**Background**

Electronics plants move small parts between their stations in carriers, mostly by hand and at all hours. Our customer wants a self-driving vehicle with a six-axis arm and gripper that fetches full carriers, sets them down at the stations and brings finished ones back. People walk in the same aisles. We expect to build 60 a year.

We are an automation integrator with our own machining, sheet metal, welding, printing and assembly. Regular suppliers cover castings, forgings, mouldings, extrusions, gears, electronics, motion components and finishing.

**Goals**

- Lift one carrier of up to 5 kg.
- Carry six carriers in two groups of three, with up to 200 N on each group.
- Set a carrier down up to 700 mm out from the vehicle's side, on surfaces 700 to 1000 mm high.
- Drive at 1.4 m/s or more, and stop within 1 m on a level floor with a full load.
- Work for 8 hours on one charge.
- Detect people on every side.
- Let one person free a stalled vehicle and its arm.

**Constraints**

- Carriers are 226 x 114 mm and 122 mm high. Both long sides have a groove 146 mm long and 3 mm deep, from 73 to 82 mm above the base.
- The stations' nests catch a carrier that is up to 3 mm off.
- Up to 1 m above the floor, the vehicle is at most 1150 mm long and 700 mm wide. It travels at most 1900 mm high and turns on the spot within a 1.4 m circle.
- Mass without load: 260 kg at most.
- Indoor floors, with sills of 5 mm and ramps of 5 %.
- The plants' docks supply 48 V DC through two contacts 76 mm above the floor and 56 mm apart.
- The arm ends in an ISO 9409-1-50-4-M6 flange, for other tools.

---

The hardest case is a 5 kg carrier held well outside the vehicle over a 1000 mm table. It sets the arm's length and torque, and it tries to tip the vehicle. I estimate 205 kg empty, but a tally of the parts comes to 234 kg. So I use 205 kg where weight helps, as in tipping, and 234 kg where it hurts. With 400 N of carriers the heavy case is 275 kg.

**Turning in the aisle, standing still at the station**

Two driven wheels at mid-length let the vehicle turn about its own middle. The farthest deck corner then sweeps a 1.2 m circle. With the wheels at one end, 312 mm from the middle, the same corner sweeps about 1.76 m, and the aisle allows 1.4. Four 70 mm castors carry the corners.

The wheels are 200 mm across and 496 mm apart. Each hangs on a milled aluminium block that slides on two upright rods under two springs of 254 N. The foot of a 5 % ramp leaves a wheel 0.05 x 312 / 2 = 7.8 mm in the air, and the block can drop 12.

Springs alone are wrong for a parked robot. With the wheel units' own 160 N they put about 1180 N of the 2011 N weight on the wheels, so the castors keep 830 N at 200 mm from the middle, and the far pair lifts at 166 N m. The arm at full reach makes an estimated 197. So each block has a spring-applied rod lock that turns the parked wheel into a rigid foot. The robot then tips at 205 x 9.81 x 0.248 = 499 N m, against an estimated 350 when the shoulder's brake grabs. With the heavy 275 kg and those 350 N m, one wheel carries at most 2698 / 2 + 350 / 0.496 = 2055 N. Its own unit weighs about 80 and its springs hold 508, so the lock takes the other 1467, of its 2000.

**The arm's height and its six joints**

The hand hangs 469 mm above the surface it serves. With links of 570 and 510 mm and a 106 mm wrist offset, and the arm's foot straight on the deck, the gripper gets only about 660 mm past the vehicle's side at a 1000 mm table. A pedestal lifts the foot to 980 mm, and the same arm gets 818 mm out.

All joints are one design in three sizes: frameless 48 V motor, hollow 100:1 strain wave gear, crossed roller bearing, brake and two encoders. A planetary gear with 5 arcminutes of play would let the hand wander 1.7 mm at 1186 mm from one joint alone, more than half of what a station nest forgives.

- J1 carries no weight. The parked tyres hold 700 N x 0.248 m = 174 N m of yaw, so its drive and brake stop at 150.
- J2 needs about 190 N m at full reach, an estimate: carrier and tool make 7.4 x 9.81 x 1.19 = 86, the links the rest. The drive gives 210 continuously and 433 at peak, of which a planned stop from full speed uses an estimated 272. The gear takes 281 on average.
- J3 needs 7.4 x 9.81 x 0.616 = 45 N m plus the forearm. It gives 100, and its gear takes 140.
- J4 needs 7.4 x 9.81 x 0.106 = 8 N m with the carrier level, and gives 31. The load hangs in line with J5 and J6, which have the same drive. The wrist gears take 51.

The tilting load on the roller bearings still has to be confirmed with their supplier.

The housings are sand-cast A356, which suits 60 sets a year and hollow shapes with a side port. The links between them are drawn 6061 tube, 100 x 4 and 70 x 3 mm. J2's peak torque puts 433 N m / 25,400 mm³ = 17 MPa into the upper tube's bored end. Gear cases, motor cases and shafts are turned. Spigots with radial screws under a rubber band join the links.

**Lifting by the groove**

The gripper's motor gives 1.1 N m on a pinion of 9 mm pitch radius between two racks, so 61 N a jaw. Squeezing smooth sides at a friction of 0.3 would hold 2 x 61 x 0.3 = 37 N, and a full carrier weighs 49. So acetal pads hook into the carrier's grooves, and the motor only keeps them there. The pads hang 215 mm below the jaw carriages: 61 x 0.215 = 13 N m, of 36 allowed.

Three carriers stand between acetal guides at the rear, three in a routed nest at the front. Both leave 1 mm of play and have a 4 mm lead-in, so they catch a carrier that is 5 mm off.

**Body**

The chassis is laser-cut S235 plate, welded. A steel tube frame above it holds the controls and carries the deck. The deck is 10 mm aluminium: the same plate in steel adds 32 kg and takes the tally to 266, over the limit. The skins are 1.5 mm steel, cut and rolled. The nose and the brow above the scanner slot are vacuum-formed ABS, which needs only a simple mould, and the antennas can sit behind it.

**Power, cables and people**

A 48 V, 35 Ah battery holds 1680 Wh. At an estimated 205 W that is 8.2 hours. The arm's power and signals run through the hollow joints. The camera's cable runs outside, from a spring reel under the deck that pulls 8 N and gives 1200 mm, of which the arm draws 900 at most.

One laser scanner looks out of a slot in the nose, a second stands off the left rear corner. Two at opposite corners would see all round. I keep the front one sheltered in the nose, which leaves a blind wedge on the right flank, about 540 mm wide at the skin and ending 1 m from the middle. The robot serves stations from that side, so the station closes the wedge. Steps across its edges latch a stop. For the open aisle a third scanner must stand off the right rear corner; the two rear ones then look straight at each other, and this and the docks' room between them have to be checked. There are safety edges low on the skins and wheel covers, and a stop button on each side. A switch in the tail releases either the wheels or the arm.

**Building and servicing**

Chassis and running gear come first, then skins, cabinet frame, deck and pedestal, then the arm from the foot outward. Each joint's drive is built on the bench and slides into its housing from the output end. The brake hub is pressed on with the shaft's far end on the anvil, because the estimated 5 kN would pass the 2.9 kN rating of the rotor bearing. In service, both cabinet doors tilt and lift off, and three screws free a joint's cap.

**Against the brief**

- 5 kg lift: met on torque.
- Six carriers, 200 N a group: there is room for all six, and the load is met. At the tray about 105 N of it stands 137 mm past the frame, which bends the deck with 1.4 MPa. The arm's path to each carrier is to be tested.
- 700 mm reach: met, 818 at the 1000 mm table, the worst height, and about 803 past the third scanner.
- Speed: met on level floors, 1.57 m/s. On ramps the robot keeps to 1 m/s, less than the 1.4 asked. This and the crawl over sills stay open: the customer has to say whether they will do, or the wheels need stronger springs and the castors a larger size.
- Stop within 1 m: to be tested. Braking at 2 m/s² takes 0.62 m and 275 x 2 = 550 N of the 700 N grip at a friction of 0.6. That leaves 0.24 s to react.
- 8 hours: missed with this battery. The 8.2 hours on paper leave nothing for battery ageing, and the third scanner's 8 W make them 1680 / 213 = 7.9. So the battery must grow by this shortfall and by its ageing, and its room between wheels and tail has to be checked.
- People on every side: missed at the wedge and in slivers under 65 mm wide along the skins. In a sliver the safety edges feel a foot at the first touch; whether touch is enough there has to be settled in the risk assessment before release. On the skins alone they would leave 281 mm open at each wheel, so each wheel cover carries one too, 180 mm long. The gaps of 48 and 53 mm beside it are narrower than a foot.
- One person frees vehicle and arm: to be tested with a charged battery, missed with a flat one. Brakes and locks open only on battery power, so a socket for an outside 48 V supply must be added.
- Station nests, 3 mm: to be tested. The wrist camera reads a marker at each station.
- Size below 1 m: met, 1035 x 629 mm over tray, rear scanner and stop button, and about 644 wide with the third scanner. Higher up, the folded elbow stands 80 mm past the deck's left edge.
- Travel height: met, 1700 mm. Turning circle: met, 1.2 m.
- Mass: met as drawn, 205 kg estimated and 234 by tally. The third scanner, the charger, the larger battery and the supply socket have to share the 26 kg left, and on a ramp all 26 take 26 x 1.74 = 45 N of the 131 N of grip to spare.
- Sills and ramps: to be tested, and sills only at a crawl. On a ramp a full-speed stop needs 685 N, nearly all the grip, and at its foot, where the wheels droop and the springs push less, only about 610 is left. So on ramps, which its map marks, the robot drives at 1 m/s and brakes at 1.25 m/s²: that takes 0.4 m and 275 x 1.25 + 135 = 479 N.
- 48 V dock: missed. The contacts fit, but a 48 V lithium iron phosphate battery needs about 54 V to fill, and there is no charger on board. A step-up charger must go between contacts and battery; its place, power and cooling have to be worked out.
- Tool flange: met. Screw circle, pilot bore and rim are right. The end module is 70 mm across, 7 too wide for a tool that fits round the 63 mm rim, so its last 7 mm are turned down to that.

One more point is open: plain acetal and laminate insulate. A plant that handles bare boards would need dissipative grades for pads, guides and tray nest, so we must ask the customer before release.

The third scanner, the charger, the larger battery and the socket for an outside supply aren't in the model that follows yet. I won't release it without them.

design.py (build123d, millimetres) builds the pieces and their assembly, and ends with product, the parts list, where each made piece names the folder of its shop programs. Part 1 of 5:

FILE: design.py
"""Mobile manipulator: a laser-guided two-wheel base, a control cabinet, a load deck and a six-axis arm with a parallel gripper."""

import math
from collections import defaultdict
from dataclasses import dataclass

from build123d import *


# ---- Screws: pitch, clearance hole, counterbore, cap head across, key; button head across and high
PITCH = {3: 0.5, 4: 0.7, 5: 0.8, 6: 1, 8: 1.25, 10: 1.5}
CLEAR = {3: 3.4, 4: 4.5, 5: 5.5, 6: 6.6, 8: 9, 10: 11}
SPOT = {3: 6, 4: 8, 5: 10, 6: 11, 8: 15, 10: 18}
CAP_HEAD = {3: 5.5, 4: 7, 5: 8.5, 6: 10, 8: 13, 10: 16}
KEY = {3: 2.5, 4: 3, 5: 4, 6: 5, 8: 6, 10: 8}
BUTTON_HEAD = {3: (5.7, 1.65), 4: (7.6, 2.2), 5: (9.5, 2.75), 6: (10.5, 3.3)}
SUNK_HEAD = 2.24  # ISO 10642: head diameter over thread diameter
SLIP, SPIGOT, TIGHT, BOND = 0.04, 0.1, 0.02, 0.06  # on diameter: clearance of pilots and of the gear cases, press fit, glue line
COLLAR_PLAY, GROUND_PLAY, TUBE_BOND = 0.05, 0.02, 0.2  # on diameter: the links' spigots, ground pilots, glue line of the links' tubes
PIN_3, PIN_6 = 3 - TIGHT, 6 - TIGHT  # reamed seats of pressed dowels
EDGE_BREAK = 0.3  # chamfer on the cut edges of the large plates and panels that a hand meets

# ---- Base
LENGTH, WIDTH, CORNER, SKIN = 780, 560, 85, 1.5
NOSE_X, SIDE_Y = LENGTH / 2, WIDTH / 2
SKIRT_Z, BASE_TOP, TRIM_H, TRIM_W = 28, 282, 8, 9
SEAM_X, SLOT_X, SLOT_Z = 140, 160, (183, 230)  # skin seam; the scanner slot's end, floor and roof
SHELL, NOSE_BEVEL, NOTCH_X, NOTCH_Y = 3, (12, 17), (371, 272), 58  # formed nose and brow: wall, bevel under the slot, openings for scanner and columns
FORM_DRAFT = 1.1  # their walls lean
BUMPER_H, BUMPER_OUT, BUMPER_END = 26, 11, (143, 138)
LENS_Z, LENS_LEG, LENS_T = (54, 73), 56, 4
ARCH_R, ARCH_Z, ARCH_OUT, ARCH_SLOPE, ARCH_RIM = 108, 128, 13, 18, 9
STOP_AT, KEY_AT, PANEL_HOLE = (-270, 250), (-170, 252), 22.3  # IEC 60947-5-1 panel hole
SKIN_SCREW_Z, TAIL_Y = (62, 246), 150
WHEEL_D, WHEEL_W, WHEEL_Y, RIM_D, HUB_W, AXLE_D = 200, 44, 248, 170, 32, 20
AXLE_Z = WHEEL_D / 2
FLOOR_Z, FLOOR_T, CASTOR_DECK_Z, WEB_T, WEB_Y, TOP_T = 34, 6, 100, 5, 125, 10  # chassis
FLOOR_TOP, SHELF_Z, TOP_Z = FLOOR_Z + FLOOR_T, CASTOR_DECK_Z + FLOOR_T, BASE_TOP - TOP_T
POST, POST_X, COLUMN_AT = 20, (-128, 128), (258.5, 45)
POST_Y, TAIL_X = SIDE_Y - SKIN - POST / 2, -NOSE_X + SKIN + POST / 2
CASTOR_AT, CASTOR_D, CASTOR_TRAIL, CASTOR_HOLES = (312, 200), 70, 25, 56  # for level floors: sills to 5 high, at a crawl
BLOCK, BLOCK_Y, GEARBOX_D, GEARBOX_HOLES = (172, 36, 90), 194, 80, 68  # wheel suspension
ROD_X, ROD_D, ROD_PLAY, BUSH, BUMP, DROOP = 66, 16, 0.08, (18, 20), 10, 12  # the foot of a 5 % ramp takes 7.8 of the droop
SPRING_WIRE, SPRING_OD, SPRING_FITTED, SPRING_FREE, SPRING_COILS = 3.5, 32, 110, 160, 13  # 254 N each, 193 at full droop: half of the empty robot's weight stands on the wheels
LOCK_D, LOCK_H, LOCK_FOOT, LOCK_SCREW_X, LOCK_ROD, LOCK_HEAD = 54, 90, (96, 8), 42, 12, (20, 22)  # a rod lock on each slide block makes the parked wheel a rigid foot
BLOCK_TOP = AXLE_Z + BLOCK[2] / 2
SCANNER_X, SCANNER_W, SCANNER_HOLES = 330, 80, 60
REAR_SCANNER_AT, REAR_SCANNER_TURN = (-452, 260), 143  # off the left rear corner, under the deck: its 270 degrees take in the tail and the left flank
BRACKET_T, BRACKET_Y, BRACKET_TOP, BRACKET_SCREW_Z = 4, (120, 195), 182, (128, 168)  # that scanner's bracket: its sheet, and the leg that lies on the tail
TAIL_GROMMET_AT, TAIL_GROMMET_D = (95, 150), 22
RELEASE_AT, RESET_AT, SERVICE_AT = ((y, 246) for y in (60, 0, -60))  # in the tail, above the scanners' plane
ANTENNA, ANTENNA_AT = (16, 50, 24), (372, 85)  # behind the plastic brow
LINER, LINER_T = ((SLOT_X, 200), (271, 62)), 2.5  # the two corners of the slot's slanted wall, and its sheet
SOUNDER_AT, SOUNDER_D = (33, 80), 34  # along the slanted wall
NOSE_POSTS, BROW_POSTS = ((352, 100), (182, 245)), ((340, 110), (190, 235))
EYE_W, EYE_Z = 84, (243, 253)  # window of the obstacle camera
BATTERY, BATTERY_X = (168, 374, 155), -218
DRIVER, DRIVER_AT, COMPUTER, COMPUTER_X, IMU_X = (76, 100, 34), (180, 160), (96, 140, 50), 188, 85
CHARGER_Z, CONTACT_Y, TAIL_WAY = 76, 28, (-NOSE_X, -60, SKIRT_Z + BUMPER_H / 2)

# ---- Cabinet and deck
CABINET_Z, DECK_Z, DECK = BASE_TOP + TRIM_H, 690, (1030, 610, 10)
DECK_TOP = DECK_Z + DECK[2]
DOOR_X, DOOR_GAP, DOOR_LIP, DOOR_PIN = 300, 1.5, (24, 15), (200, 263)  # the gap lies between each edge of a door and the end panel's return flange
VENT, VENT_GRID, VENT_PITCH, VENT_Z = (50, 6), (6, 10), (76, 13), 404
LATCH, LATCH_AT, LATCH_DEEP, LATCH_TRAVEL = (52, 38), (248, 544), 11.2, 9
DOOR_NOTCH, DOOR_NOTCH_PITCH = (3, 8), 62  # in the door's edges, above and below each latch
DOOR_TOP, DOOR_TILT = DECK_Z - 1.5, 8  # a door tilts out from under the deck until its hooks catch, and lifts off its two pins
KEEPER_RAMP, HOOK_X, HOOK_Z, HOOK_W, HOOK_T, CATCH_T = 35, 267, 372, 4, 2.5, 6
TUBE, TUBE_WALL, TUBE_CORNER, FRAME_Y, SILL_T, HEAD_T, BAR_X = 30, 2, 3, 241, TRIM_H, 10, (-80, 200)
FRAME_X, FRAME_TOP = DOOR_X - SKIN - TUBE / 2, DECK_Z - HEAD_T
SILL_Y, SILL_SCREWS, PANEL_SCREW_Z, DECK_SCREWS = (222, 270), (-225, -60, 60, 225), (350, 610), (-235, 0, 235)
CLIP, CLIP_HOLES = (76, 20, 2), 52
BOARD_W, BOARD_T, BOARD_LIP, RAIL_L, RAIL_Z, FAN_AT, FAN = 500, 2.5, 30, 490, 570, (130, 404), (120, 25, 105)  # equipment plate
CONTROLLER, CONTROLLER_Y, VISION, DIN_SCREWS = (320, 140, 170), 130, (180, 130, 55), (-215, -115, 160, 215)
VISION_Z, DUCT_Z, DUCT_D, SENSOR_HOLE, GROMMET_WALL = 565, 465, 32, 18, 2.5
PLATE_T = 15
RACK_X, RACK_W, NEST_X, NEST_Y = (-450, -90), 600, -270, (-222, 0, 222)
CARRIER, GUIDE, GUIDE_REBATE, GUIDE_TOP = (226, 114, 122), 28, 12, 858
NEST_PLAY, FLARE, FLARE_ANGLE = 1, 4, 30  # round a carrier; width of the lead-in, and its angle from upright
FLARE_DEEP = FLARE / math.tan(math.radians(FLARE_ANGLE))
GRIP_GROOVE = (3, 73, 82)  # depth, floor and roof of the grooves that a carrier is lifted by
TRAY_BASE_X, TRAY_X, TRAY_W, TRAY_Z, TRAY_T, TRAY_NOTCH = (190, 475), (160, 520), 590, 850, 20, (70, 250)
TRAY_POST_D, TRAY_POST_X, TRAY_POST_Y = 50, (250, 435), 225
BIN_X, BIN_W, BIN_H, BIN_WALL, BIN_FLOOR, BIN_GAP = (190, 505), 536, 40, 18, 10, 96
POCKET_Y, POCKET_DEEP, POCKET_CORNER = (-165, 0, 165), 12, 4.2  # for three carriers
ARM_X, PEDESTAL_D, PEDESTAL_BORE, PEDESTAL_TOP, FOOT_PCD = 60, 190, 130, 980, 160
FLANGE_D, FLANGE_T, FLANGE_PCD, CABLE_WAY, FAIRLEAD_AT = 236, 20, 212, 40, (88, 146)
FAIRLEAD_HOLE, FAIRLEAD_BORE = 35, 13  # the camera's moulded plug passes the hole, and the fairlead then closes it round the cable
REEL_D, REEL_W, REEL_WALL, REEL_CORE, REEL_AXLE, REEL_Z = 150, 44, 4, 103, 20, 585  # spring reel of the outer cable, under the fairlead
REEL_FOOT, REEL_SCREWS = (60, 26, 6), (40, 38)  # its foot's width, leg and thickness; its screws apart, and from the drum's middle

# ---- Arm: lengths between the axes, and the pose
FOOT_H, UPPER_ARM, FOREARM, FOREARM_OFFSET, ROOT_D, ROOT_PORT = 70, 570, 510, 60, (102, 88), 64
TURN, LEAN, DROOP_ANGLE = 38, 27, 1.3  # the arm's plane from x, the upper arm from upright, the forearm below level
RIM_SLOPE, GAP, RATIO = 24, 1, 100
CROWN, SEAM = 0.57, (1, 0.6)  # a cap's middle field as a share of its diameter; width and depth of the seams in caps and camera cover
UPPER_WALL, FORE_WALL, PLUG_RIM, PLUG_SEAT, TUBE_SKIM = 4, 3, 2, 24, 0.8  # the tubes' ends are bored so much wider than they are drawn
UPPER_PIN, FORE_PIN = 180, 90  # degrees round each tube to the pins that clock its plugs
STRAP_W, STRAP_T, UPPER_STRAPS, FORE_STRAPS = 22, 3, (169, 462), (118, 410)
ROOT_BAND = (76, 86)  # round the wide end of the upper arm's taper, from the shoulder's axis


@dataclass(frozen=True)
class Collar:
    """The joint between two links: a spigot in a collar, clocked by a pin in a slot, a ring of radial screws and a rubber band over them."""
    name: str
    od: float
    bore: float
    depth: float
    band: float
    screw: int
    length: int
    count: int
    band_t: float = 1.5

    @property
    def seat(self):
        return self.od - 2 * self.band_t


SMALL = Collar("Small", od=70, bore=58, depth=12, band=10, screw=3, length=10, count=12)
MEDIUM = Collar("Medium", od=100, bore=88, depth=16, band=12, screw=4, length=12, count=16)
LARGE = Collar("Large", od=134, bore=116, depth=17, band=14, screw=5, length=16, count=16, band_t=2.5)
BAND_STRETCH, SCREW_SINK = 0.021, 0.3
PIN_IN, PIN_OUT, PIN_SLOT = 3, 3, 5.5  # clocking pins: from the end, proud of the spigot; length of their slots


@dataclass(frozen=True)
class Size:
    """One size of arm joint. z runs from the output seam to the cap; the side port points along +x."""
    name: str
    collar: Collar
    od: float
    wall: float
    port_z: float
    top: float
    ring: float  # height of the trim ring on its low side
    gear: int
    spline: tuple  # outer diameter, width, bolt circle, screw, its length
    cup: tuple  # pitch diameter, depth, boss diameter, boss thickness, bore
    out: tuple  # flexspline screws: circle, thread, length, count; web of the output flange
    roller: tuple  # crossed roller bearing: height, step of the outer ring, parting diameter
    case: tuple  # gear case: body diameter, flange thickness, bolt circle, screw length, count
    motor: tuple  # outer diameter, stack, length over windings, stator bore, rotor bore, rim
    ball: tuple  # rotor bearing: bore, outside, width, inner ring outside; seal outside, seal width
    tube: tuple  # cable tube: outside, bore
    shield: tuple  # motor case diameter, flange thickness, standoff circle, thread, lower and upper standoff
    brake: tuple  # diameter, height, bolt circle, screw length
    disc: tuple  # encoder rings: motor, output, thickness of the motor's
    board: tuple  # diameter, flat, bore
    seal: tuple  # on the cable tube: outside, width
    lead: float  # each of the motor's three leads

    @property
    def spline_z(self):
        return self.roller[0] + self.cup[1]

    @property
    def motor_case_z(self):
        return self.spline_z + self.spline[1]

    @property
    def front_z(self):
        return self.motor_case_z + 1 + self.ball[5]

    @property
    def stack_z(self):
        return self.front_z + self.ball[2] + 0.6 + (self.motor[2] - self.motor[1]) / 2

    @property
    def rear_z(self):
        return self.stack_z + self.motor[1] + 1.5

    @property
    def shield_z(self):
        return self.stack_z + (self.motor[1] + self.motor[2]) / 2 + 1 + SHIELD_PILOT

    @property
    def brake_z(self):
        return self.shield_z - SHIELD_PILOT + self.shield[1]

    @property
    def board_z(self):
        return self.brake_z + self.shield[4]

    @property
    def pillar_top(self):
        return self.board_z + PCB + self.shield[5]

    @property
    def tube_top(self):
        return self.board_z + PCB + 1 + OUTPUT_RING

    @property
    def rim_z(self):
        """Height of the housing's slanted rim on the axis."""
        return self.port_z + self.collar.od / 2 + 6 - self.od / 2 * math.tan(math.radians(RIM_SLOPE))


PCB, SHIELD_PILOT, LEAD_ANGLES, OUTPUT_RING, LINER_WALL = 1.6, 2, (-26, 154), 8, 0.5
WRIST = Size("Wrist", SMALL, od=82, wall=3.5, port_z=52, top=110, ring=9, gear=17, spline=(60, 6.5, 54, 3, 45), cup=(43.2, 21.4, 27, 5, 11), out=(19, 5, 30, 6, 7),
             roller=(12, 3.5, 42), case=(64, 6, 71, 8, 6), motor=(50, 14, 22, 35, 26, 1.6), ball=(15, 24, 5, 17.9, 21, 3), tube=(10, 8), shield=(60, 4, 55, 3, 12, 15),
             brake=(47, 8, 40, 10), disc=(26, 18, 2), board=(68, 28, 12), seal=(14, 3), lead=1.5)
ELBOW = Size("Elbow", MEDIUM, od=110, wall=4, port_z=68, top=146, ring=14, gear=25, spline=(85, 10, 75, 4, 50), cup=(63.5, 21.8, 42, 6, 23), out=(32, 6, 40, 8, 10),
             roller=(17, 5, 60), case=(90, 8, 98, 10, 8), motor=(70, 21, 31, 51, 40, 2), ball=(30, 42, 7, 33.8, 38, 4), tube=(22, 20), shield=(85, 5.5, 77.5, 4, 20, 18),
             brake=(66, 12, 56, 16), disc=(42, 32, 3), board=(92, 39, 25), seal=(28, 4), lead=2.2)
SHOULDER = Size("Shoulder", LARGE, od=140, wall=5, port_z=85, top=172, ring=22, gear=32, spline=(110, 14, 100, 5, 60), cup=(81.3, 23.8, 52, 7, 26), out=(40, 8, 45, 8, 10),
                roller=(20, 6, 82), case=(116, 10, 126, 14, 8), motor=(85, 26, 37, 63, 51, 2.2), ball=(30, 42, 7, 33.8, 38, 4), tube=(22, 20), shield=(102, 5.5, 93, 4, 20, 30),
                brake=(80, 13, 68, 16), disc=(42, 32, 3), board=(108, 47, 25), seal=(28, 4), lead=2.6)
SHOULDER_PORT, UPPER_PORT, ELBOW_PORT, WRIST_PORT = 85, 168, 84, 53  # from a joint's axis to the end of its side port
SPLINE_SCREWS, STANDOFF_START, WAVE_GAP, STUD, FLANGE_PILOT = 12, 60, 0.7, (9, 6), 3
CONE_SEAT, CONE_TIP, CONE_SCREW = (2.4, 1), 1.2, 5  # the output encoder's set screw: mouth and hole of its seat, its tip, its length

# ---- Tool: z from the seam of the last joint
MODULE_Z, MODULE_FLAT, LIGHT_Z, BUTTON_Z, BUTTON_TURN = -56, 32, (-44, -38), -23, -30
ISO_PCD, ISO_PILOT, ISO_PIN, ISO_OD, ISO_RIM = 50, 31.5, 6, 63, 7  # ISO 9409-1-50-4-M6, and the length of its rim
CAMERA_BOX, CAMERA_Y, CAMERA_NECK, CAMERA_SCREWS = (60, 42, 96), -46, (26, -34, -12), (8, -19)
CAMERA_SEAM_Z = -24
CAMERA_PLATE_T, CAMERA_Z, CAMERA_W, COVER_SCREW_Z = 8, (-64, -34), 29, (-38, -82)
CAMERA_PLUG, PLUG_SCREWS, OUTLET_Z = (14, 13, 22), 20, -17  # angled RJ45 with GigE Vision locking screws; its cable leaves sideways, and passes 20 or more under the next joint's barrel
P_CLIP, P_CLIP_X, P_CLIP_POST = (10, 1.2, 11.5), -22, 12  # the cable's strain relief: width, band, cable to screw; its place, and its standoff
STEM_D, STEM_PCD, TOOL_PLATE_Z, TOOL_PLATE_T, TOOL_PLATE = 26, 17, -100, 8, (70, -58, 38)
SENSOR_Y = -47
NECK, NECK_Z, GRIPPER, GRIPPER_Z, COVER_T = (56, 42), -142, (84, 66), -199, 3
GRIPPER_CORNER, GRIPPER_BEVEL, GRIPPER_ROOM = 12, 8.5, (72, 61.6)
ROOF_Z, MOTOR_D, MOTOR_SEAT, MOTOR_SCREW_X, TIE_AT, MOTOR_L = -169, 26, -166, 9.5, (21.5, 4), 57
RAIL_Y, RAIL, RAIL_SCREW_X, CARRIAGE, CARRIAGE_HOLES, JAW_X = 16.5, (68, 12, 8), 12.5, (45.4, 27, 13), (20, 20), -7  # MGN12H
MODULE, PINION_TEETH, PINION_HUB, RACK, RACK_SCREW_X, JAW, JAW_T, JAW_TRAVEL = 1, 18, 12, (40, 8, 5), 15, (44, 27.5), 5, (-4, 18)
JAW_Z = ROOF_Z - CARRIAGE[2] - JAW_T
LUG_T, LUG_Y, LUG_Z, LUG_SCREW_Y, LUG_SCREW_Z = 8, (RAIL_Y, RAIL_Y + JAW[1] / 2), -222, 22, (-207, -217)
FINGER_X, FINGER_T, FINGER_W, FINGER_Z, FINGER_LEG, FINGER_BAR = 52, 8, 146, (-387, -226), 30, 52
FINGER_SCREW_Y, PAD = 16, (16, 5)

DOWN = (Align.CENTER, Align.CENTER, Align.MAX)
CUT = Mode.SUBTRACT
FLIP = Rot(180, 0, 0)


# ---- Features, used inside BuildPart
def block(x, y, z, mode=Mode.ADD, r=0, axis=Axis.Z):
    """A box between two values on each axis; r rounds its edges along the axis."""
    lo = [min(v) for v in (x, y, z)]
    box = Solid.make_box(*(max(v) - min(v) for v in (x, y, z)), Plane(lo))
    add(box.fillet(r, box.edges().filter_by(axis)) if r else box, mode=mode)


def both(size, middle=0):
    return middle - size / 2, middle + size / 2


def disc(d, z0, z1, mode=Mode.ADD):
    add(Solid.make_cylinder(d / 2, abs(z1 - z0), Plane.XY.offset(min(z0, z1))), mode=mode)


def ring(od, bore, z0, z1, mode=Mode.ADD):
    turned((bore, z0), (od, z0), (od, z1), (bore, z1), mode=mode)


def turned(*corners, mode=Mode.ADD):
    """Revolves a section about z. A corner is (diameter, z), or (diameter, z, chamfer); a negative chamfer is a radius."""
    with BuildSketch(Plane.XZ) as section:
        Polygon(*[(c[0] / 2, c[1]) for c in corners], align=None)
        for d, z, size in (c for c in corners if len(c) == 3):
            corner = section.vertices().sort_by_distance((d / 2, z))[0]
            chamfer(corner, size) if size > 0 else fillet(corner, -size)
    add(Solid.revolve(section.sketch.face(), 360, Axis.Z), mode=mode)


def plate(corners, z, thickness, mode=Mode.ADD, plane=Plane.XY):
    """Extrudes an outline; a corner is (x, y) or (x, y, radius)."""
    with BuildSketch() as outline:
        Polygon(*[c[:2] for c in corners], align=None)
        for x, y, r in (c for c in corners if len(c) == 3):
            fillet(outline.vertices().sort_by_distance((x, y))[0], r)
    add(Solid.extrude(plane.offset(z) * outline.sketch.face(), plane.z_dir * thickness), mode=mode)


def mirrored(half):
    """A closed outline from its half on +y."""
    return [*half, *[(c[0], -c[1], *c[2:]) for c in half[::-1]]]


def folded(path, thickness, z0, z1):
    """Bent sheet along z. The path is its middle line: (x, y) at the ends, (x, y, inner radius) at each bend."""
    points = [Vector(*p[:2]) for p in path]
    ways = [(b - a).normalized() for a, b in zip(points, points[1:])]
    lefts = [Vector(-w.Y, w.X) for w in (ways[0], *ways, ways[-1])]
    mitres = [(a + b) * (thickness / 2 / (1 + a.dot(b))) for a, b in zip(lefts, lefts[1:])]
    turns = [0, *(a.cross(b).Z for a, b in zip(ways, ways[1:])), 0]
    sides = [[((p + m * s).X, (p + m * s).Y, *([c[2] + thickness * (t * s < 0)] if t else [])) for p, m, t, c in zip(points, mitres, turns, path)] for s in (1, -1)]
    plate(sides[0] + sides[1][::-1], z0, z1 - z0)


def holes(places, d, depth):
    """Holes down the -z of each place."""
    with Locations(*places):
        Cylinder(d / 2, depth, align=DOWN, mode=CUT)


def blind(places, d, depth):
    with Locations(*places):
        turned((0, 0), (d, 0), (d, -depth), (0, -depth - 0.3 * d), mode=CUT)


def tapped(places, m, depth):
    """Blind threads, drilled three pitches deeper."""
    core, deep = round(m - PITCH[m], 1), depth + 3 * PITCH[m]
    with Locations(*places):
        turned((0, 0), (m, 0), (m, -depth), (core, -depth), (core, -deep), (0, -deep - 0.3 * core), mode=CUT)


def sunk(places, m, depth, below=0):
    """Countersunk holes whose screw heads lie so far below the places."""
    top = SUNK_HEAD * m + 2 * below
    with Locations(*places):
        turned((0, below), (top + 2 * below, below), (CLEAR[m], (CLEAR[m] - top) / 2), (CLEAR[m], -depth), (0, -depth), mode=CUT)


def counterbored(places, m, depth, head):
    holes(places, CLEAR[m], depth)
    holes(places, SPOT[m], head)


def circle(pcd, count, z, start=0, flip=False):
    return [Rot(0, 0, start + k * 360 / count) * Pos(pcd / 2, 0, z) * (FLIP if flip else Pos()) for k in range(count)]


def grid(xs, ys, z, flip=False):
    return [Pos(x, y, z) * (FLIP if flip else Pos()) for x in xs for y in ys]


def pair(v):
    return -v, v


def facing(way, *points):
    """Places at the points, with their z along the way."""
    return [Location(Plane(p, z_dir=way)) for p in points]


def moved(places, by):
    return [p * Pos(0, 0, by) for p in places]


# ---- Standard parts
def socket(m, top, size=1):
    with BuildSketch(Plane.XY.offset(top)) as hexagon:
        RegularPolygon(KEY[m] * size / 2, 6, major_radius=False)
    extrude(hexagon.sketch, -0.4 * m, mode=CUT)


def make_cap_screw(m, length):
    with BuildPart() as screw:
        turned((0, -length), (m, -length, 0.1 * m), (m, 0), (CAP_HEAD[m], 0), (CAP_HEAD[m], m), (0, m))
        socket(m, m)
    return screw.part


def make_button_screw(m, length):
    d, h = BUTTON_HEAD[m]
    with BuildPart() as screw:
        turned((0, -length), (m, -length, 0.1 * m), (m, 0), (d, 0), (d, 0.15 * h), (0.85 * d, 0.55 * h), (0.55 * d, h), (0, h))
        socket(m, h, 0.8)
    return screw.part


def make_countersunk_screw(m, length):
    with BuildPart() as screw:
        turned((0, -length), (m, -length, 0.1 * m), (m, (1 - SUNK_HEAD) * m / 2), (SUNK_HEAD * m, 0), (0, 0))
        socket(m, 0, 0.8)
    return screw.part


def make_set_screw(m, length):
    with BuildPart() as screw:
        turned((0, -length), (m, -length, 0.15 * m), (m, 0), (0, 0))
        socket(m, 0, 0.6)
    return screw.part


def make_dowel(d, length):
    with BuildPart() as pin:
        turned((0, 0), (d, 0, 0.1 * d), (d, length, 0.1 * d), (0, length))
    return pin.part


CLINCH = {4: (5.4, 7.9), 5: (6.4, 8.7)}  # shank, body


def make_clinch_nut(m):
    with BuildPart() as nut:
        turned((m, -0.9), (CLINCH[m][0], -0.9), (CLINCH[m][0], 0), (CLINCH[m][1], 0), (CLINCH[m][1], 2), (m, 2))
    return nut.part


def make_standoff(m, length, stud):
    with BuildPart() as post:
        with BuildSketch():
            RegularPolygon(CAP_HEAD[m] / 2, 6, major_radius=False, rotation=30)
        extrude(amount=length)
        disc(m, -stud, 0)
        holes([Pos(0, 0, length)], m, 2 * m)
    return post.part


def make_ring(od, bore, z0, z1):
    with BuildPart() as part:
        ring(od, bore, z0, z1)
    return part.part


# ---- Arm: the collar between two links. Its end lies at z = -GAP, and the spigot comes from above
def collar_screws(c, d):
    """Places of the radial screws on the diameter d."""
    return [p * Rot(0, 90, 0) for p in circle(d, c.count, -GAP - c.band / 2, 180 / c.count)]


def radial(d, z, turn=0):
    """One place on the diameter d, looking outward."""
    return [circle(d, 1, z, turn)[0] * Rot(0, 90, 0)]


def collar_pin(c):
    return radial(c.bore, -GAP - PIN_IN)


def cut_collar(c, at):
    end, seat = -GAP, c.seat
    with Locations(at):
        turned((0, end), (c.bore + 1, end), (c.bore, end - 0.5), (c.bore, end - c.depth), (0, end - c.depth), mode=CUT)
        ring(c.od + 4, seat, end - c.band, end, CUT)
        block((0, c.od / 2), both(3 + TIGHT), (end - PIN_SLOT, end), CUT)
    sunk([at * p for p in collar_screws(c, seat)], c.screw, (seat - c.bore) / 2 + 1, SCREW_SINK)


def spigot_wall(c):
    return 2 * c.screw + 1


def make_band(c):
    return make_ring(c.od, round(c.seat * (1 - BAND_STRETCH), 1), -GAP - c.band, -GAP)


# ---- Arm: housings, cast and bored
def port_frame(j, port):
    return Pos(port + GAP, 0, j.port_z) * Rot(0, 90, 0)


def rim_plane(j, lift=0):
    return Plane((0, 0, j.rim_z + lift), x_dir=(0, 1, 0), z_dir=(-math.tan(math.radians(RIM_SLOPE)), 0, 1))


def trim_plane(j, lift=0):
    """Upper face of the trim ring, which tapers to 2.5 over the port."""
    return Plane((0, 0, j.rim_z + (j.ring + 2.5) / 2 + lift), x_dir=(0, 1, 0), z_dir=((j.ring - 2.5) / j.od - math.tan(math.radians(RIM_SLOPE)), 0, 1))


def blend(part, radius):
    """Fillets the seam where a side port meets its barrel."""
    fillet([e for e in part.edges() if e.geom_type == GeomType.BSPLINE], radius)


def port_taper(j, c, port):
    """Diameter and distance from the joint's axis, at both ends of a tapered port."""
    return [(j.collar.od - 4, 0), (c.od, port - c.band - 3)]


def housing_skin(j, c, port, stock=0):
    """Outside of a joint housing; the port tapers where its collar is smaller than the joint's own."""
    with BuildPart() as skin:
        disc(j.od, j.case[1] - stock, j.top + 20)
        with Locations(Pos(0, 0, j.port_z) * Rot(0, 90, 0) * Rot(0, 0, 90)):
            taper = port_taper(j, c, port) if c is not j.collar else [(c.od, 0)]
            turned((0, 0), *taper, (c.od, port + stock), (0, port + stock))
        blend(skin, 4)
        split(bisect_by=rim_plane(j, stock), keep=Keep.BOTTOM)
    return skin.part


def housing_room(j, c, port, stock=0, prints=0):
    """The cored inside, with a ring for the gear case's screws and a thick collar."""
    seat, way, land = j.case[0] - 2 * stock, c.bore - 8, j.case[1] + j.case[3] + 3
    early = 10 * stock / (j.od - 2 * j.wall - j.case[0])
    with BuildPart() as room:
        turned((0, j.case[1] - prints), (seat, j.case[1] - prints), (seat, land - early), (j.od - 2 * j.wall, land + 5, -4), (j.od - 2 * j.wall, j.top + prints), (0, j.top + prints))
        with Locations(Pos(0, 0, j.port_z) * Rot(0, 90, 0) * Rot(0, 0, 90)):
            taper = [(j.collar.od - 4 - 2 * j.wall, 0), (c.od - 2 * j.wall + 4, port - c.depth - 16), (way, port - c.depth - 5)] if c is not j.collar else [(way, 0)]
            turned((0, 0), *taper, (way, port + prints), (0, port + prints))
    return room.part


def case_screws(j, z, flip=True):
    return circle(j.case[2], j.case[4], z, 180 / j.case[4], flip)


def case_dowel(j, z, flip=True):
    return circle(j.case[2], 1, z, 180, flip)


def housing(j, c, port):
    m, foot = j.collar.screw, j.case[1]
    with BuildPart() as part:
        add(housing_skin(j, c, port))
        add(housing_room(j, c, port), mode=CUT)
        turned((0, foot), (j.case[0] + 1, foot), (j.case[0], foot + 0.5), (0, foot + 0.5), mode=CUT)
        tapped(case_screws(j, foot), m, j.case[3] - 1)
        blind(case_dowel(j, foot), PIN_3, 6.5)
        cut_collar(c, port_frame(j, port))
    return part.part


def make_shoulder_housing():
    return housing(SHOULDER, LARGE, SHOULDER_PORT)


def make_upper_arm_root():
    return housing(SHOULDER, MEDIUM, UPPER_PORT)


def make_root_band():
    """Along the port, from the joint's axis."""
    (wide, _), (narrow, end) = port_taper(SHOULDER, MEDIUM, UPPER_PORT)
    seat = [(wide + (narrow - wide) * z / end, z) for z in ROOT_BAND]
    with BuildPart() as band:
        turned(*seat, *[(d + 2 * MEDIUM.band_t, z) for d, z in seat[::-1]])
    return band.part


def make_elbow_housing():
    return housing(ELBOW, MEDIUM, ELBOW_PORT)


def make_wrist_housing():
    return housing(WRIST, SMALL, WRIST_PORT)


ROOT_FRAME = Pos(ROOT_PORT + GAP, 0, -FOREARM_OFFSET) * Rot(0, 90, 0)
ROOT_END = -FOREARM_OFFSET - 58


def forearm_root_skin(stock=0):
    with BuildPart() as skin:
        turned((0, stock - GAP), (MEDIUM.od, stock - GAP), (MEDIUM.od, -GAP - MEDIUM.band - 2), (ROOT_D[0], -GAP - MEDIUM.band - 6), (ROOT_D[1], ROOT_END + 2, -14), (0, ROOT_END - 5))
        with Locations(Pos(0, 0, -FOREARM_OFFSET) * Rot(0, 90, 0) * Rot(0, 0, 90)):
            disc(SMALL.od, 0, ROOT_PORT + stock)
        blend(skin, 4)
    return skin.part


def forearm_root_room(prints=0):
    way, (wide, narrow) = MEDIUM.bore - 8, (d - 9 for d in ROOT_D)
    with BuildPart() as room:
        turned((0, prints - GAP), (way, prints - GAP), (way, -GAP - MEDIUM.depth - 4), (wide - 1.5, -GAP - MEDIUM.depth - 12), (narrow, ROOT_END + 6, -10), (0, ROOT_END - 0.5))
        with Locations(Pos(0, 0, -FOREARM_OFFSET) * Rot(0, 90, 0) * Rot(0, 0, 90)):
            disc(SMALL.bore - 8, 0, ROOT_PORT + prints)
    return room.part


def make_forearm_root():
    with BuildPart() as part:
        add(forearm_root_skin())
        add(forearm_root_room(), mode=CUT)
        cut_collar(MEDIUM, Pos())
        cut_collar(SMALL, ROOT_FRAME)
    return part.part


def standoff_places(j, z, flip=False):
    return circle(j.shield[2], 3, z, STANDOFF_START, flip)


def make_cap(j):
    inside, m, edge = j.od - 6, j.shield[3], round(j.od / 11)
    with BuildPart() as cap:
        turned((inside, 0), (j.od, 0), (j.od, j.top, -edge), (0, j.top), (0, j.top - 2.5), (inside, j.top - 2.5, 3 - edge))
        split(bisect_by=trim_plane(j), keep=Keep.TOP)
        ring(round(CROWN * j.od), round(CROWN * j.od) - 2 * SEAM[0], j.top - SEAM[1], j.top, CUT)
        with Locations(*standoff_places(j, 0)):
            disc(SPOT[m] + 4, j.pillar_top, j.top - 2)
        counterbored(standoff_places(j, j.top), m, j.top - j.pillar_top, j.top - j.pillar_top - 3)
    return cap.part


def make_trim_ring(j):
    lip = j.od - 2 * j.wall - 2  # the bore is as cast
    with BuildPart() as skirt:
        ring(lip, lip - 3, 0, j.top)
        split(bisect_by=rim_plane(j, -3), keep=Keep.TOP)
    with BuildPart() as trim:
        ring(j.od, lip - 3, 0, j.top)
        split(bisect_by=rim_plane(j, 0.2), keep=Keep.TOP)
        add(skirt.part)
        split(bisect_by=trim_plane(j), keep=Keep.BOTTOM)
    return trim.part


# ---- Arm: the drive of a joint
def spline_screws(j, z, flip=False):
    return circle(j.spline[2], SPLINE_SCREWS, z, 15, flip)


def output_screws(j, z, flip=False):
    return circle(j.out[0], j.out[3], z, 0, flip)


def make_output_flange(j):
    c, pilot = j.collar, j.cup[4] - SLIP
    spigot, end, inside = c.bore - COLLAR_PLAY, -GAP - c.depth, c.bore - 2 * (spigot_wall(c) + c.screw + 1)
    with BuildPart() as flange:
        turned((j.tube[1], FLANGE_PILOT), (pilot, FLANGE_PILOT, 0.4), (pilot, 0), (j.roller[2] - 2, 0), (j.roller[2] - 2, -GAP), (spigot, -GAP), (spigot, end, 0.6), (inside, end), (inside, -j.out[4]), (j.tube[1], -j.out[4], 0.8))
        holes(output_screws(j, 0), CLEAR[j.out[1]], j.out[4])
        tapped(collar_screws(c, c.bore), c.screw, spigot_wall(c) - 0.1)
        blind(collar_pin(c), PIN_3, 11.5 - PIN_OUT)
    return flange.part


def make_output_bearing_inner_ring(j):
    with BuildPart() as race:
        ring(j.roller[2], j.cup[4], 0, j.roller[0] - 1)
        ring(j.cup[2], j.cup[4], 0, j.roller[0])
        holes(output_screws(j, j.roller[0]), CLEAR[j.out[1]], j.roller[0])
    return race.part


def make_output_bearing_outer_ring(j):
    with BuildPart() as race:
        turned((j.roller[2] + 0.4, j.roller[1]), (j.spline[0] - TIGHT, j.roller[1]), (j.spline[0] - TIGHT, j.roller[0] - 1, 0.5), (j.roller[2] + 0.4, j.roller[0] - 1))
        holes(spline_screws(j, j.roller[0]), CLEAR[j.spline[3]], j.roller[0])
    return race.part


def make_gear_case(j):
    seat, body, foot, m = j.spline[0], j.case[0] - SPIGOT, j.case[1], j.collar.screw
    web, top, pilot = j.cup[0] + 3, j.motor_case_z + 3, foot + 8
    with BuildPart() as case:
        turned((seat, 0, 0.5), (j.od, 0, 0.5), (j.od, foot), (body, foot), (body, pilot), (j.case[0] - 0.6, pilot + 0.5), (j.case[0] - 0.6, top, 0.4), (seat, top, 0.4),
               (seat, j.spline_z), (web, j.spline_z), (web, j.roller[0] - 1), (seat, j.roller[0] - 1))
        holes(spline_screws(j, j.spline_z), CLEAR[j.spline[3]], j.spline_z - j.roller[0] + 1)
        counterbored(case_screws(j, 0), m, foot, m + 0.3)
        holes(case_dowel(j, 0), 3 + TIGHT, foot)
    return case.part


def make_circular_spline(j):
    with BuildPart() as spline:
        turned((j.cup[0] + 0.2, j.spline_z), (j.spline[0] - TIGHT, j.spline_z, 0.5), (j.spline[0] - TIGHT, j.motor_case_z), (j.cup[0] + 0.2, j.motor_case_z))
        holes(spline_screws(j, j.motor_case_z), CLEAR[j.spline[3]], j.spline[1])
    return spline.part


def make_flexspline(j):
    d, _, boss, thick, bore = j.cup
    low, top, wall = j.roller[0], j.motor_case_z - 0.5, 0.8
    with BuildPart() as cup:
        turned((bore, low), (boss, low), (boss, low + 0.4), (d - 6, low + 0.4), (d - 1, low + 2.9), (d - 1, j.spline_z - 1), (d - 0.3, j.spline_z), (d - 0.3, top), (d - 1 - 2 * wall, top),
               (d - 1 - 2 * wall, low + 3.3), (d - 6.8, low + 0.4 + wall), (boss, low + 0.4 + wall), (boss, low + thick), (bore, low + thick))
        holes(output_screws(j, low + thick), CLEAR[j.out[1]], thick)
    return cup.part


def tube_seal_z(j):
    return j.spline_z - 0.5 - j.seal[1]


def make_wave_generator(j):
    """Its hub carries the seal that runs on the cable tube."""
    od, low, top, race, hub = j.cup[0] - 3, j.spline_z + 0.5, j.motor_case_z - 0.5, 0.8 * j.cup[0], j.ball[0] + 5
    with BuildPart() as cam:
        ring(od, j.ball[0] - 1, low, top)
        turned((j.seal[0], low), (hub, low), (hub, tube_seal_z(j) - 0.5), (j.seal[0], tube_seal_z(j) - 0.5, 0.3))
        ring(race + 3, race - 3, top - 2, top, CUT)
        with Locations(*circle(race, 17, 0)):
            disc(3.6, top - 2, top - 0.3)
    return cam.part


def tube_seats(j):
    """The ground lengths of the cable tube, and their diameters: the pilot in bearing and flexspline, the shank that the seal runs on, and the encoder's seat."""
    od, neck = j.tube[0], j.tube_top - OUTPUT_RING
    return [(FLANGE_PILOT + 1, j.roller[0] + j.cup[3], j.cup[4] - GROUND_PLAY), (j.out[2] - j.out[4], neck, od), (neck, j.tube_top, od - 0.5)]


def make_cable_tube(j):
    """Its pilot centres the flexspline on the output bearing, and its flange is the nut of the output screws."""
    od, bore = j.tube
    (end, seat, pilot), (nut, _, _), (neck, top, slim) = tube_seats(j)
    with BuildPart() as tube:
        turned((bore, end), (pilot, end, 0.4), (pilot, seat), (j.cup[2], seat), (j.cup[2], nut), (od, nut), (od, neck), (slim, neck), (slim, top, 0.3), (bore, top))
        holes(output_screws(j, seat, True), j.out[1], nut - seat)
        with Locations(*ring_screw(j, slim)):
            turned((0, 0), (CONE_SEAT[0], 0), (CONE_SEAT[1], (CONE_SEAT[1] - CONE_SEAT[0]) / 2), (CONE_SEAT[1], -2), (0, -2), mode=CUT)
    return tube.part


def make_cable_liner(j):
    return make_ring(j.tube[1] - BOND, j.tube[1] - 2 * LINER_WALL, -j.out[4], j.tube_top)


def lead_notch(j):
    """Width and floor of the open notches in which the leads of motor and thermistor lie, inside the diameter of the housing's seat."""
    return round(3 * j.lead + 2.4), j.shield_z - SHIELD_PILOT - j.lead - 3


def cut_lead_notches(j, inner, low, top):
    with Locations(*[Rot(0, 0, a) for a in LEAD_ANGLES]):
        block((inner, j.od), both(lead_notch(j)[0]), (low, top), CUT, r=3.2)


def make_motor_case(j):
    low, pilot, stator, floor = j.motor_case_z, j.spline[0] - SLIP, j.motor[0] + BOND, j.front_z + j.ball[2]
    neck = [(pilot, low + 15), (j.shield[0], low + 19)] if j.shield[0] < j.spline[0] else [(pilot, low + 4), (j.shield[0] - 0.4, low + 4.4)]
    with BuildPart() as case:
        turned((j.ball[0] + 2, low), (pilot, low, 0.4), *neck, (neck[1][0], j.shield_z), (stator, j.shield_z, 0.3), (stator, j.stack_z), (j.motor[0] - 2 * j.motor[5], j.stack_z), (j.motor[0] - 2 * j.motor[5], floor),
               (j.ball[1], floor, 0.3), (j.ball[1], j.front_z), (j.ball[4], j.front_z), (j.ball[4], low + 1), (j.ball[0] + 2, low + 1))
        tapped(spline_screws(j, low, True), j.spline[3], round(j.roller[1] + j.spline[4] - low + 1.5 * PITCH[j.spline[3]] + 0.5))
        tapped(standoff_places(j, j.shield_z), j.shield[3], STUD[0] - (j.brake_z - j.shield_z) + 1.5)
        cut_lead_notches(j, j.motor[0] / 2 - 6, lead_notch(j)[1], j.shield_z)
    return case.part


def make_stator(j):
    od, stack, _, bore, _, _ = j.motor
    with BuildPart() as core:
        ring(od, bore, j.stack_z, j.stack_z + stack)
        with Locations(*circle((od + bore) / 2, 18, 0)):
            block(both((od - bore) / 2 - 4), both(bore / 12), (j.stack_z, j.stack_z + stack), CUT)
    return core.part


def make_windings(j):
    od, stack, length, bore, _, rim = j.motor
    head = (length - stack) / 2
    with BuildPart() as coils:
        for z in (j.stack_z - head, j.stack_z + stack):
            ring(od - 2 * rim - 1, bore + 1, z, z + head)
        with Locations(*circle((od + bore) / 2, 18, 0)):
            block(both((od - bore) / 2 - 4), both(bore / 12), (j.stack_z, j.stack_z + stack))
    return coils.part


def make_rotor(j):
    return make_ring(j.motor[3] - 1.2, j.motor[4], j.stack_z, j.stack_z + j.motor[1])


def bearing_seat(j):
    """m5 for the rotor's ball bearings, whose C3 clearance allows for it."""
    return j.ball[0] + (0.011 if j.ball[0] < 18 else 0.017)


def hub_seat(j):
    """Press fit for the wave generator and the brake's hub."""
    return j.ball[0] - 1 + (0.025 if j.ball[0] < 18 else 0.035)


def make_rotor_shaft(j):
    d, bore, shoulder, seat = bearing_seat(j), j.tube[0] + 1, j.ball[3] - 0.5, j.motor[4] - BOND
    hub, top, lower, upper = hub_seat(j), j.board_z - 1.5, j.front_z + j.ball[2], j.stack_z + j.motor[1]
    with BuildPart() as shaft:
        turned((bore, j.spline_z + 0.5), (hub, j.spline_z + 0.5, 0.4), (hub, j.motor_case_z - 0.5), (d, j.motor_case_z - 0.5, 0.25), (d, lower), (shoulder, lower), (shoulder, j.stack_z - 2),
               (j.motor[4] + 3, j.stack_z - 2), (j.motor[4] + 3, j.stack_z), (seat, j.stack_z), (seat, upper, 0.4), (shoulder, upper), (shoulder, j.rear_z), (d, j.rear_z), (d, j.brake_z + 1, 0.25),
               (hub, j.brake_z + 1), (hub, top - j.disc[2]), (j.ball[0] - 1.5 - BOND, top - j.disc[2]), (j.ball[0] - 1.5 - BOND, top), (bore, top))
    return shaft.part


def rotor_seats(j):
    """The ground lengths of the rotor shaft, and their diameters."""
    d, hub = bearing_seat(j), hub_seat(j)
    return [(j.spline_z + 0.5, j.motor_case_z - 0.5, hub), (j.motor_case_z - 0.5, j.front_z + j.ball[2], d), (j.rear_z, j.brake_z + 1, d), (j.brake_z + 1, j.board_z - 1.5 - j.disc[2], hub)]


def make_rotor_bearing_inner_ring(j):
    d, _, w, inner = j.ball[:4]
    with BuildPart() as race:
        ring(inner, d, 0, w)
        ring(inner, inner - 1.4, *both(w / 2, w / 2), CUT)
    return race.part


def make_rotor_bearing_outer_ring(j):
    d, od, w, inner = j.ball[:4]
    with BuildPart() as race:
        turned((inner + 0.2, 0.3), (od - inner + d, 0.3), (od - inner + d, 0), (od, 0, 0.3), (od, w, 0.3), (od - inner + d, w), (od - inner + d, w - 0.3), (inner + 0.2, w - 0.3))
        ring(inner + 1, inner - 1.3, *both(w / 2 - 0.06, w / 2))
    return race.part


def lip_seal(d, od, w):
    with BuildPart() as seal:
        turned((od, 0), (od, w), (d + 1.2, w), (d, 0.8), (d + 1.4, 0.4), (d + 2.2, w - 0.8), (od - 1.4, w - 0.8), (od - 1.4, 0))
    return seal.part


def make_shaft_seal(j):
    return lip_seal(j.ball[0], j.ball[4], j.ball[5] - 0.4)


def make_tube_seal(j):
    return lip_seal(j.tube[0], *j.seal)


def make_wave_washer(j):
    return make_ring(j.ball[1] - 0.4, j.ball[1] - 3.4, 0, WAVE_GAP)  # the room that its waves fill


def brake_screws(j, z):
    return circle(j.brake[2], 3, z)


def make_end_shield(j):
    seat, low, pilot, roof = j.shield_z, j.shield_z - SHIELD_PILOT, j.motor[0] + BOND - SLIP, j.rear_z + j.ball[2] + WAVE_GAP
    with BuildPart() as shield:
        turned((j.ball[1], j.rear_z, 0.3), (j.ball[1] + 6, j.rear_z), (j.ball[1] + 6, low), (pilot, low, 0.4), (pilot, seat), (j.shield[0] + 1, seat), (j.shield[0] + 1, j.brake_z),
               (j.ball[3] + 1, j.brake_z), (j.ball[3] + 1, roof), (j.ball[1], roof))
        holes(standoff_places(j, j.brake_z), CLEAR[j.shield[3]], j.shield[1])
        holes(brake_screws(j, j.brake_z), j.shield[3], j.shield[1])
        cut_lead_notches(j, j.brake[0] / 2, low, j.brake_z)
    return shield.part


def brake_seat(j):
    return j.brake_z + j.brake[3] - j.shield[1] + 0.5


def make_brake(j):
    d, h, pcd, _ = j.brake
    m, top = j.shield[3], j.brake_z + h
    with BuildPart() as coil:
        turned((j.ball[0] + 2, j.brake_z), (d, j.brake_z), (d, top, 0.5), (j.ball[0] + 9, top), (j.ball[0] + 9, j.brake_z + 0.8), (j.ball[0] + 2, j.brake_z + 0.8))
        ring(d + 1, d - 2, top - 3, top - 2, CUT)
        counterbored(brake_screws(j, top), m, h, top - brake_seat(j))
    return coil.part


def make_brake_hub(j):
    return make_ring(j.ball[0] + 8.5, j.ball[0] - 1, j.brake_z + 1, j.brake_z + j.brake[1] - 0.5)


def make_motor_encoder_ring(j):
    return make_ring(j.disc[0], j.ball[0] - 1.5, j.board_z - 1.5 - j.disc[2], j.board_z - 1.5)


def ring_screw(j, d):
    """Place of the output ring's set screw on the diameter d."""
    return facing((0, 1, 0), (0, d / 2, j.tube_top - 2.5))


def make_output_encoder_ring(j):
    """The track lies below the hub's set screw, whose cone finds the same seat each time that the ring has been off."""
    low, bore = j.tube_top - OUTPUT_RING, j.tube[0] - 0.5 + GROUND_PLAY
    with BuildPart() as hub:
        ring(j.disc[1], bore, low, low + READER[2] - 0.5)
        ring(j.disc[1] - 1, bore, low, j.tube_top)
        holes(ring_screw(j, j.disc[1]), 3, j.disc[1] / 2)
    return hub.part


def make_cone_screw():
    with BuildPart() as screw:
        turned((0, -CONE_SCREW), (CONE_TIP, -CONE_SCREW), (3, (3 - CONE_TIP) / 2 - CONE_SCREW), (3, 0), (0, 0))
        socket(3, 0, 0.6)
    return screw.part


READER = (4, 7, 3.5)


def make_encoder_reader():
    with BuildPart() as head:
        block((0, READER[0]), both(READER[1]), (0, READER[2]))
    return head.part


def reader_places(j):
    """Under the board for the motor's ring; on it for the output's, two opposite, so that a ring off centre reads true."""
    return [Rot(0, 0, 180) * Pos(j.disc[0] / 2 + 0.5, 0, j.board_z) * FLIP, *circle(j.disc[1] + 1, 2, j.board_z + PCB)]


# Sockets with their plugs in: length the way that the wires leave (upright ones: along the row), width, height, size of each wire
PLUGS = {"Large bus plug": (28, 15.6, 8.4, 3.6), "Small bus plug": (21, 10, 8.5, 2.2), "Motor plug": (22, 12, 5.2, 0), "Signal plug": (14, 4.5, 8, 3), "Brake plug": (6, 4.5, 8, 1.2), "Thermistor plug": (6, 4.5, 7.3, 0.8)}
PIN_HOLES = {"Large bus plug": (2.7, -11.9, (-3.6, 3.6)), "Small bus plug": (3, -2.4, (0,)), "Motor plug": (1.9, -9.5, (-3.5, 0, 3.5))}  # the large holes under the lying sockets: size, x, each y

# Where they stand on each board: plug, x, y, degrees. The harness comes and goes by the side port and by the cable tube; each lying plug has 9 or more to draw out
SOCKETS = {
    "Wrist": {"motor": ("Motor plug", 19.6, 8, -90), "port bus": ("Small bus plug", 1, -15.5, 0), "tube bus": ("Small bus plug", -3.5, -27, 180), "port signal": ("Signal plug", -18.5, -14, 0),
              "tube signal": ("Signal plug", -18.5, -8, 0), "brake": ("Brake plug", -18, 21.5, 0), "thermistor": ("Thermistor plug", -26, 12.5, 0)},
    "Elbow": {"motor": ("Motor plug", 30, 12, -90), "port bus": ("Large bus plug", -8, -25, 0), "tube bus": ("Small bus plug", -4, -39.2, 180), "port signal": ("Signal plug", -30, -23, 0),
              "tube signal": ("Signal plug", -30, -17, 0), "brake": ("Brake plug", -26, 31, 0), "thermistor": ("Thermistor plug", -36, 17.5, 0)},
    "Shoulder": {"motor": ("Motor plug", 36, 14, -90), "port bus": ("Large bus plug", 4, -25.5, 0), "tube bus": ("Large bus plug", -4, -42.5, 180), "port signal": ("Signal plug", -30, -26, 0),
                 "tube signal": ("Signal plug", -32, -19, 0), "brake": ("Brake plug", -31, 37, 0), "thermistor": ("Thermistor plug", -43, 21, 0)},
}


def socket_place(j, key):
    _, x, y, turn = SOCKETS[j.name][key]
    return Pos(x, y, j.board_z + PCB) * Rot(0, 0, turn)


def make_plug(name):
    """Socket and plug as one block with their parting line"""
    length, w, h, _ = PLUGS[name]
    with BuildPart() as mated:
        if w > 5:
            block((-length / 2, length / 8), both(w), (0, h))
            block((0, length / 2), both(w - 1), (0.5, h - 0.5))
        else:
            block(both(length), both(w), (0, h - 2))
            block(both(length - 1), both(w - 1), (0, h))
    return mated.part


def board_hole(j):
    return j.shield[3] + 0.3


def make_drive_board(j):
    d, flat, bore = j.board
    with BuildPart() as board:
        ring(d, bore, 0, PCB)
        block((flat, d), both(d), (0, PCB), CUT)
        holes(standoff_places(j, PCB), board_hole(j), PCB)
        for plug, x, y, turn in SOCKETS[j.name].values():
            if plug in PIN_HOLES:
                size, back, row = PIN_HOLES[plug]
                holes([Pos(x, y, PCB) * Rot(0, 0, turn) * Pos(back, aside) for aside in row], size, PCB)
    return board.part


# ---- Arm: tubes, foot and pedestal
UPPER_TUBE = UPPER_ARM - UPPER_PORT - ELBOW_PORT - 2 * PLUG_RIM
FORE_TUBE = FOREARM - ROOT_PORT - WRIST_PORT - 2 * PLUG_RIM


def tube_seat(c, wall):
    return c.od - 2 * wall + TUBE_SKIM


def link_tube(c, wall, length, turn):
    """Both ends are faced and bored, and slotted in line for the plugs' pins."""
    seat, raw, deep = tube_seat(c, wall), c.od - 2 * wall, PLUG_SEAT + 1
    with BuildPart() as tube:
        turned((seat, 0, 0.4), (c.od, 0), (c.od, length), (seat, length, 0.4), (seat, length - deep), (raw, length - deep - 1), (raw, deep + 1), (seat, deep))
        with Locations(Rot(0, 0, turn)):
            for end in (0, length):
                block((0, c.od), both(3 + TIGHT), both(2 * PIN_SLOT, end), CUT, r=1.5, axis=Axis.X)
    return tube.part


def make_upper_arm_tube():
    return link_tube(MEDIUM, UPPER_WALL, UPPER_TUBE, UPPER_PIN)


def make_forearm_tube():
    return link_tube(SMALL, FORE_WALL, FORE_TUBE, FORE_PIN)


def tube_pin(d, turn):
    return radial(d, PLUG_RIM - GAP + PIN_IN, turn)


def tube_plug(c, wall, turn):
    seat, spigot, bore = tube_seat(c, wall) - TUBE_BOND, c.bore - COLLAR_PLAY, c.bore - 2 * spigot_wall(c)
    rim, end = PLUG_RIM - GAP, 0.5 - GAP - c.depth
    with BuildPart() as plug:
        turned((bore, end, 0.5), (spigot, end, 0.6), (spigot, -GAP), (c.od, -GAP), (c.od, rim), (seat, rim), (seat, rim + PLUG_SEAT, 0.8), (seat - 6, rim + PLUG_SEAT), (seat - 6, rim + 6), (bore, rim))
        holes(collar_screws(c, c.bore), c.screw, spigot_wall(c) + 1)
        holes(collar_pin(c) + tube_pin(seat, turn), PIN_3, spigot_wall(c) + 5)
    return plug.part


def make_upper_arm_plug():
    return tube_plug(MEDIUM, UPPER_WALL, UPPER_PIN)


def make_forearm_plug():
    return tube_plug(SMALL, FORE_WALL, FORE_PIN)


OUTER_CABLE, CLIP_OUT = 7, 8


def cable_strap(d, buckle):
    """A strap with an eye on +x that the cable slides in, and its buckle so many degrees round."""
    eye = d / 2 + CLIP_OUT
    with BuildPart() as strap:
        disc(d + 2 * STRAP_T, *both(STRAP_W))
        block((d / 2, eye + 6.5), both(13), both(STRAP_W - 6), r=3)
        with Locations(Rot(0, 0, buckle)):
            block((d / 2 - 2, d / 2 + STRAP_T + 2), both(24), both(14), r=4, axis=Axis.X)
        disc(d, *both(STRAP_W), CUT)
        holes([Pos(eye, 0, STRAP_W / 2)], OUTER_CABLE + 2, STRAP_W)
    return strap.part


def make_upper_arm_strap():
    return cable_strap(MEDIUM.od, -140)


def make_forearm_strap():
    return cable_strap(SMALL.od, -45)


FOOT_FLANGE, FOOT_POCKET, FOOT_POCKET_PCD = 12, 40, 176
FOOT_SLOT, FOOT_PIN_DEEP, FOOT_LEAD_IN = 8, 9, 0.75


def foot_screws(z, flip=False, pcd=FOOT_PCD):
    return circle(pcd, 4, z, TURN, flip)


def foot_dowels(z, flip=False):
    return circle(FOOT_PCD, 2, z, TURN + 45, flip)


def make_arm_foot():
    """Origin at the first joint's seam. One dowel stands in a hole, the other in a radial slot."""
    low, neck, way = -FOOT_H, -GAP - LARGE.band, LARGE.bore - 8
    with BuildPart() as foot:
        turned((PEDESTAL_BORE, low), (PEDESTAL_D - 2, low, 0.5), (PEDESTAL_D - 2, low + FOOT_FLANGE), (SHOULDER.od, neck - 2), (SHOULDER.od, neck), (LARGE.od, neck), (LARGE.od, -GAP),
               (way, -GAP), (way, low + 34), (PEDESTAL_BORE, low + 14))
        cut_collar(LARGE, Pos())
        holes(foot_screws(0, pcd=FOOT_POCKET_PCD), FOOT_POCKET, FOOT_H - FOOT_FLANGE)
        holes(foot_screws(0), CLEAR[8], FOOT_H)
        hole, slot = foot_dowels(low, True)
        blind([hole], 6 + TIGHT, FOOT_PIN_DEEP)
        with Locations(hole):
            turned((0, 0), (6 + TIGHT + 2 * FOOT_LEAD_IN, 0), (0, -3 - TIGHT / 2 - FOOT_LEAD_IN), mode=CUT)
        with BuildSketch(slot):
            SlotOverall(FOOT_SLOT, 6 + TIGHT)
        extrude(amount=-FOOT_PIN_DEEP, mode=CUT)
        chamfer([e for e in foot.edges() if abs(e.center().Z - low) < 0.01 and (e @ 0.5 - slot.position).length < FOOT_SLOT], FOOT_LEAD_IN)
    return foot.part


PEDESTAL_Z = DECK_TOP + FLANGE_T


def pedestal_screws(z):
    return circle(FOOT_PCD, 6, z, 30, True)


def make_pedestal():
    with BuildPart() as tube:
        turned((PEDESTAL_BORE, PEDESTAL_Z), (PEDESTAL_D, PEDESTAL_Z, 0.5), (PEDESTAL_D, PEDESTAL_TOP, 1), (PEDESTAL_BORE, PEDESTAL_TOP))
        tapped(foot_screws(PEDESTAL_TOP), 8, 21)
        blind(foot_dowels(PEDESTAL_TOP), PIN_6, 9.5)
        tapped(pedestal_screws(PEDESTAL_Z), 8, 18)
    return tube.part


def flange_screws(z):
    return [Pos(ARM_X, 0, 0) * p for p in circle(FLANGE_PCD, 4, z)]


def make_pedestal_flange():
    with BuildPart() as flange:
        ring(FLANGE_D, PEDESTAL_BORE, DECK_TOP, PEDESTAL_Z)
        holes(circle(FLANGE_PCD, 4, PEDESTAL_Z), CLEAR[10], FLANGE_T)
        sunk(pedestal_screws(DECK_TOP), 8, FLANGE_T, SCREW_SINK)
    return flange.part


# ---- Tool: end module, camera and gripper
MODULE_FLOOR, MODULE_BORE, IO_BOARD = MODULE_Z + 14.5, 50, (44, 8)
LIGHT_WAY, SENSOR_WAY = (-SMALL.od / 2 + 2.5, 0, MODULE_FLOOR + 1.8), (SENSOR_Y + 4.5, -80)  # for the leads of status light and distance sensor
CAMERA_FRONT = CAMERA_Y - CAMERA_PLATE_T
CAMERA_AXIS = CAMERA_FRONT - CAMERA_W / 2
CAMERA_WAY = (0, -MODULE_FLAT, -27)
OUTLET_Y = CAMERA_FRONT - P_CLIP_POST - P_CLIP[1] - OUTER_CABLE / 2
BUTTON_AT = radial(SMALL.od, BUTTON_Z, BUTTON_TURN)


def iso_screws(z):
    return circle(ISO_PCD, 4, z, 45, True)


def iso_pin(z):
    return circle(ISO_PCD, 1, z, 0, True)


def camera_screws(y):
    return facing((0, -1, 0), *[(x, y, CAMERA_SCREWS[1]) for x in pair(CAMERA_SCREWS[0])])


def make_end_module():
    with BuildPart() as module:
        turned((8.5, MODULE_Z + 5), (ISO_PILOT, MODULE_Z + 5), (ISO_PILOT, MODULE_Z, 0.5), (ISO_OD, MODULE_Z, 0.5), (ISO_OD, MODULE_Z + ISO_RIM), (SMALL.od, MODULE_Z + ISO_RIM, 1), (SMALL.od, -GAP), (MODULE_BORE, -GAP), (MODULE_BORE, MODULE_FLOOR), (8.5, MODULE_FLOOR))
        ring(SMALL.od + 2, SMALL.od - 5, *LIGHT_Z, CUT)
        cut_collar(SMALL, Pos())
        block(both(40), (-40, -MODULE_FLAT), (CAMERA_NECK[1] - 1, CAMERA_NECK[2] + 1), CUT)
        holes(camera_screws(-MODULE_FLAT), 4, 10)
        holes(facing((0, -1, 0), CAMERA_WAY), 6.5, 10)
        holes(BUTTON_AT, 8, 12)
        holes(facing((-1, 0, 0), LIGHT_WAY), 2.5, 9)
        tapped(iso_screws(MODULE_Z), 6, 8.5)
        blind(iso_pin(MODULE_Z), PIN_6, 7)
    return module.part


def make_status_light():
    return make_ring(SMALL.od, SMALL.od - 5, LIGHT_Z[0] + 0.1, LIGHT_Z[1] - 0.1)


def make_teach_button():
    with BuildPart() as button:
        turned((0, -10), (8, -10), (8, 0), (11, 0), (11, 1, 0.4), (7, 1), (7, 2, 0.4), (0, 2))
    return button.part


def make_tool_interface():
    with BuildPart() as module:
        ring(IO_BOARD[0], 14, MODULE_FLOOR, MODULE_FLOOR + IO_BOARD[1] - 3)
        for x in pair(13):
            block(both(6, x), both(12), (MODULE_FLOOR + 1, MODULE_FLOOR + IO_BOARD[1]))
    return module.part


CAMERA_PLATE = (CAMERA_BOX[0] - 5.4, -CAMERA_BOX[2] + 2, -4)


def cover_screws(x):
    return [p for s in (-1, 1) for p in facing((s, 0, 0), *[(s * x, CAMERA_Y - CAMERA_PLATE_T / 2, z) for z in COVER_SCREW_Z])]


def camera_body_screws(y):
    return facing((0, 1, 0), *[(x, y, sum(CAMERA_Z) / 2) for x in pair(10)])


def clip_screw(y):
    return facing((0, -1, 0), (P_CLIP_X, y, OUTLET_Z - P_CLIP[2]))


def plug_screws():
    return grid(both(PLUG_SCREWS), [OUTLET_Y], CAMERA_Z[1])
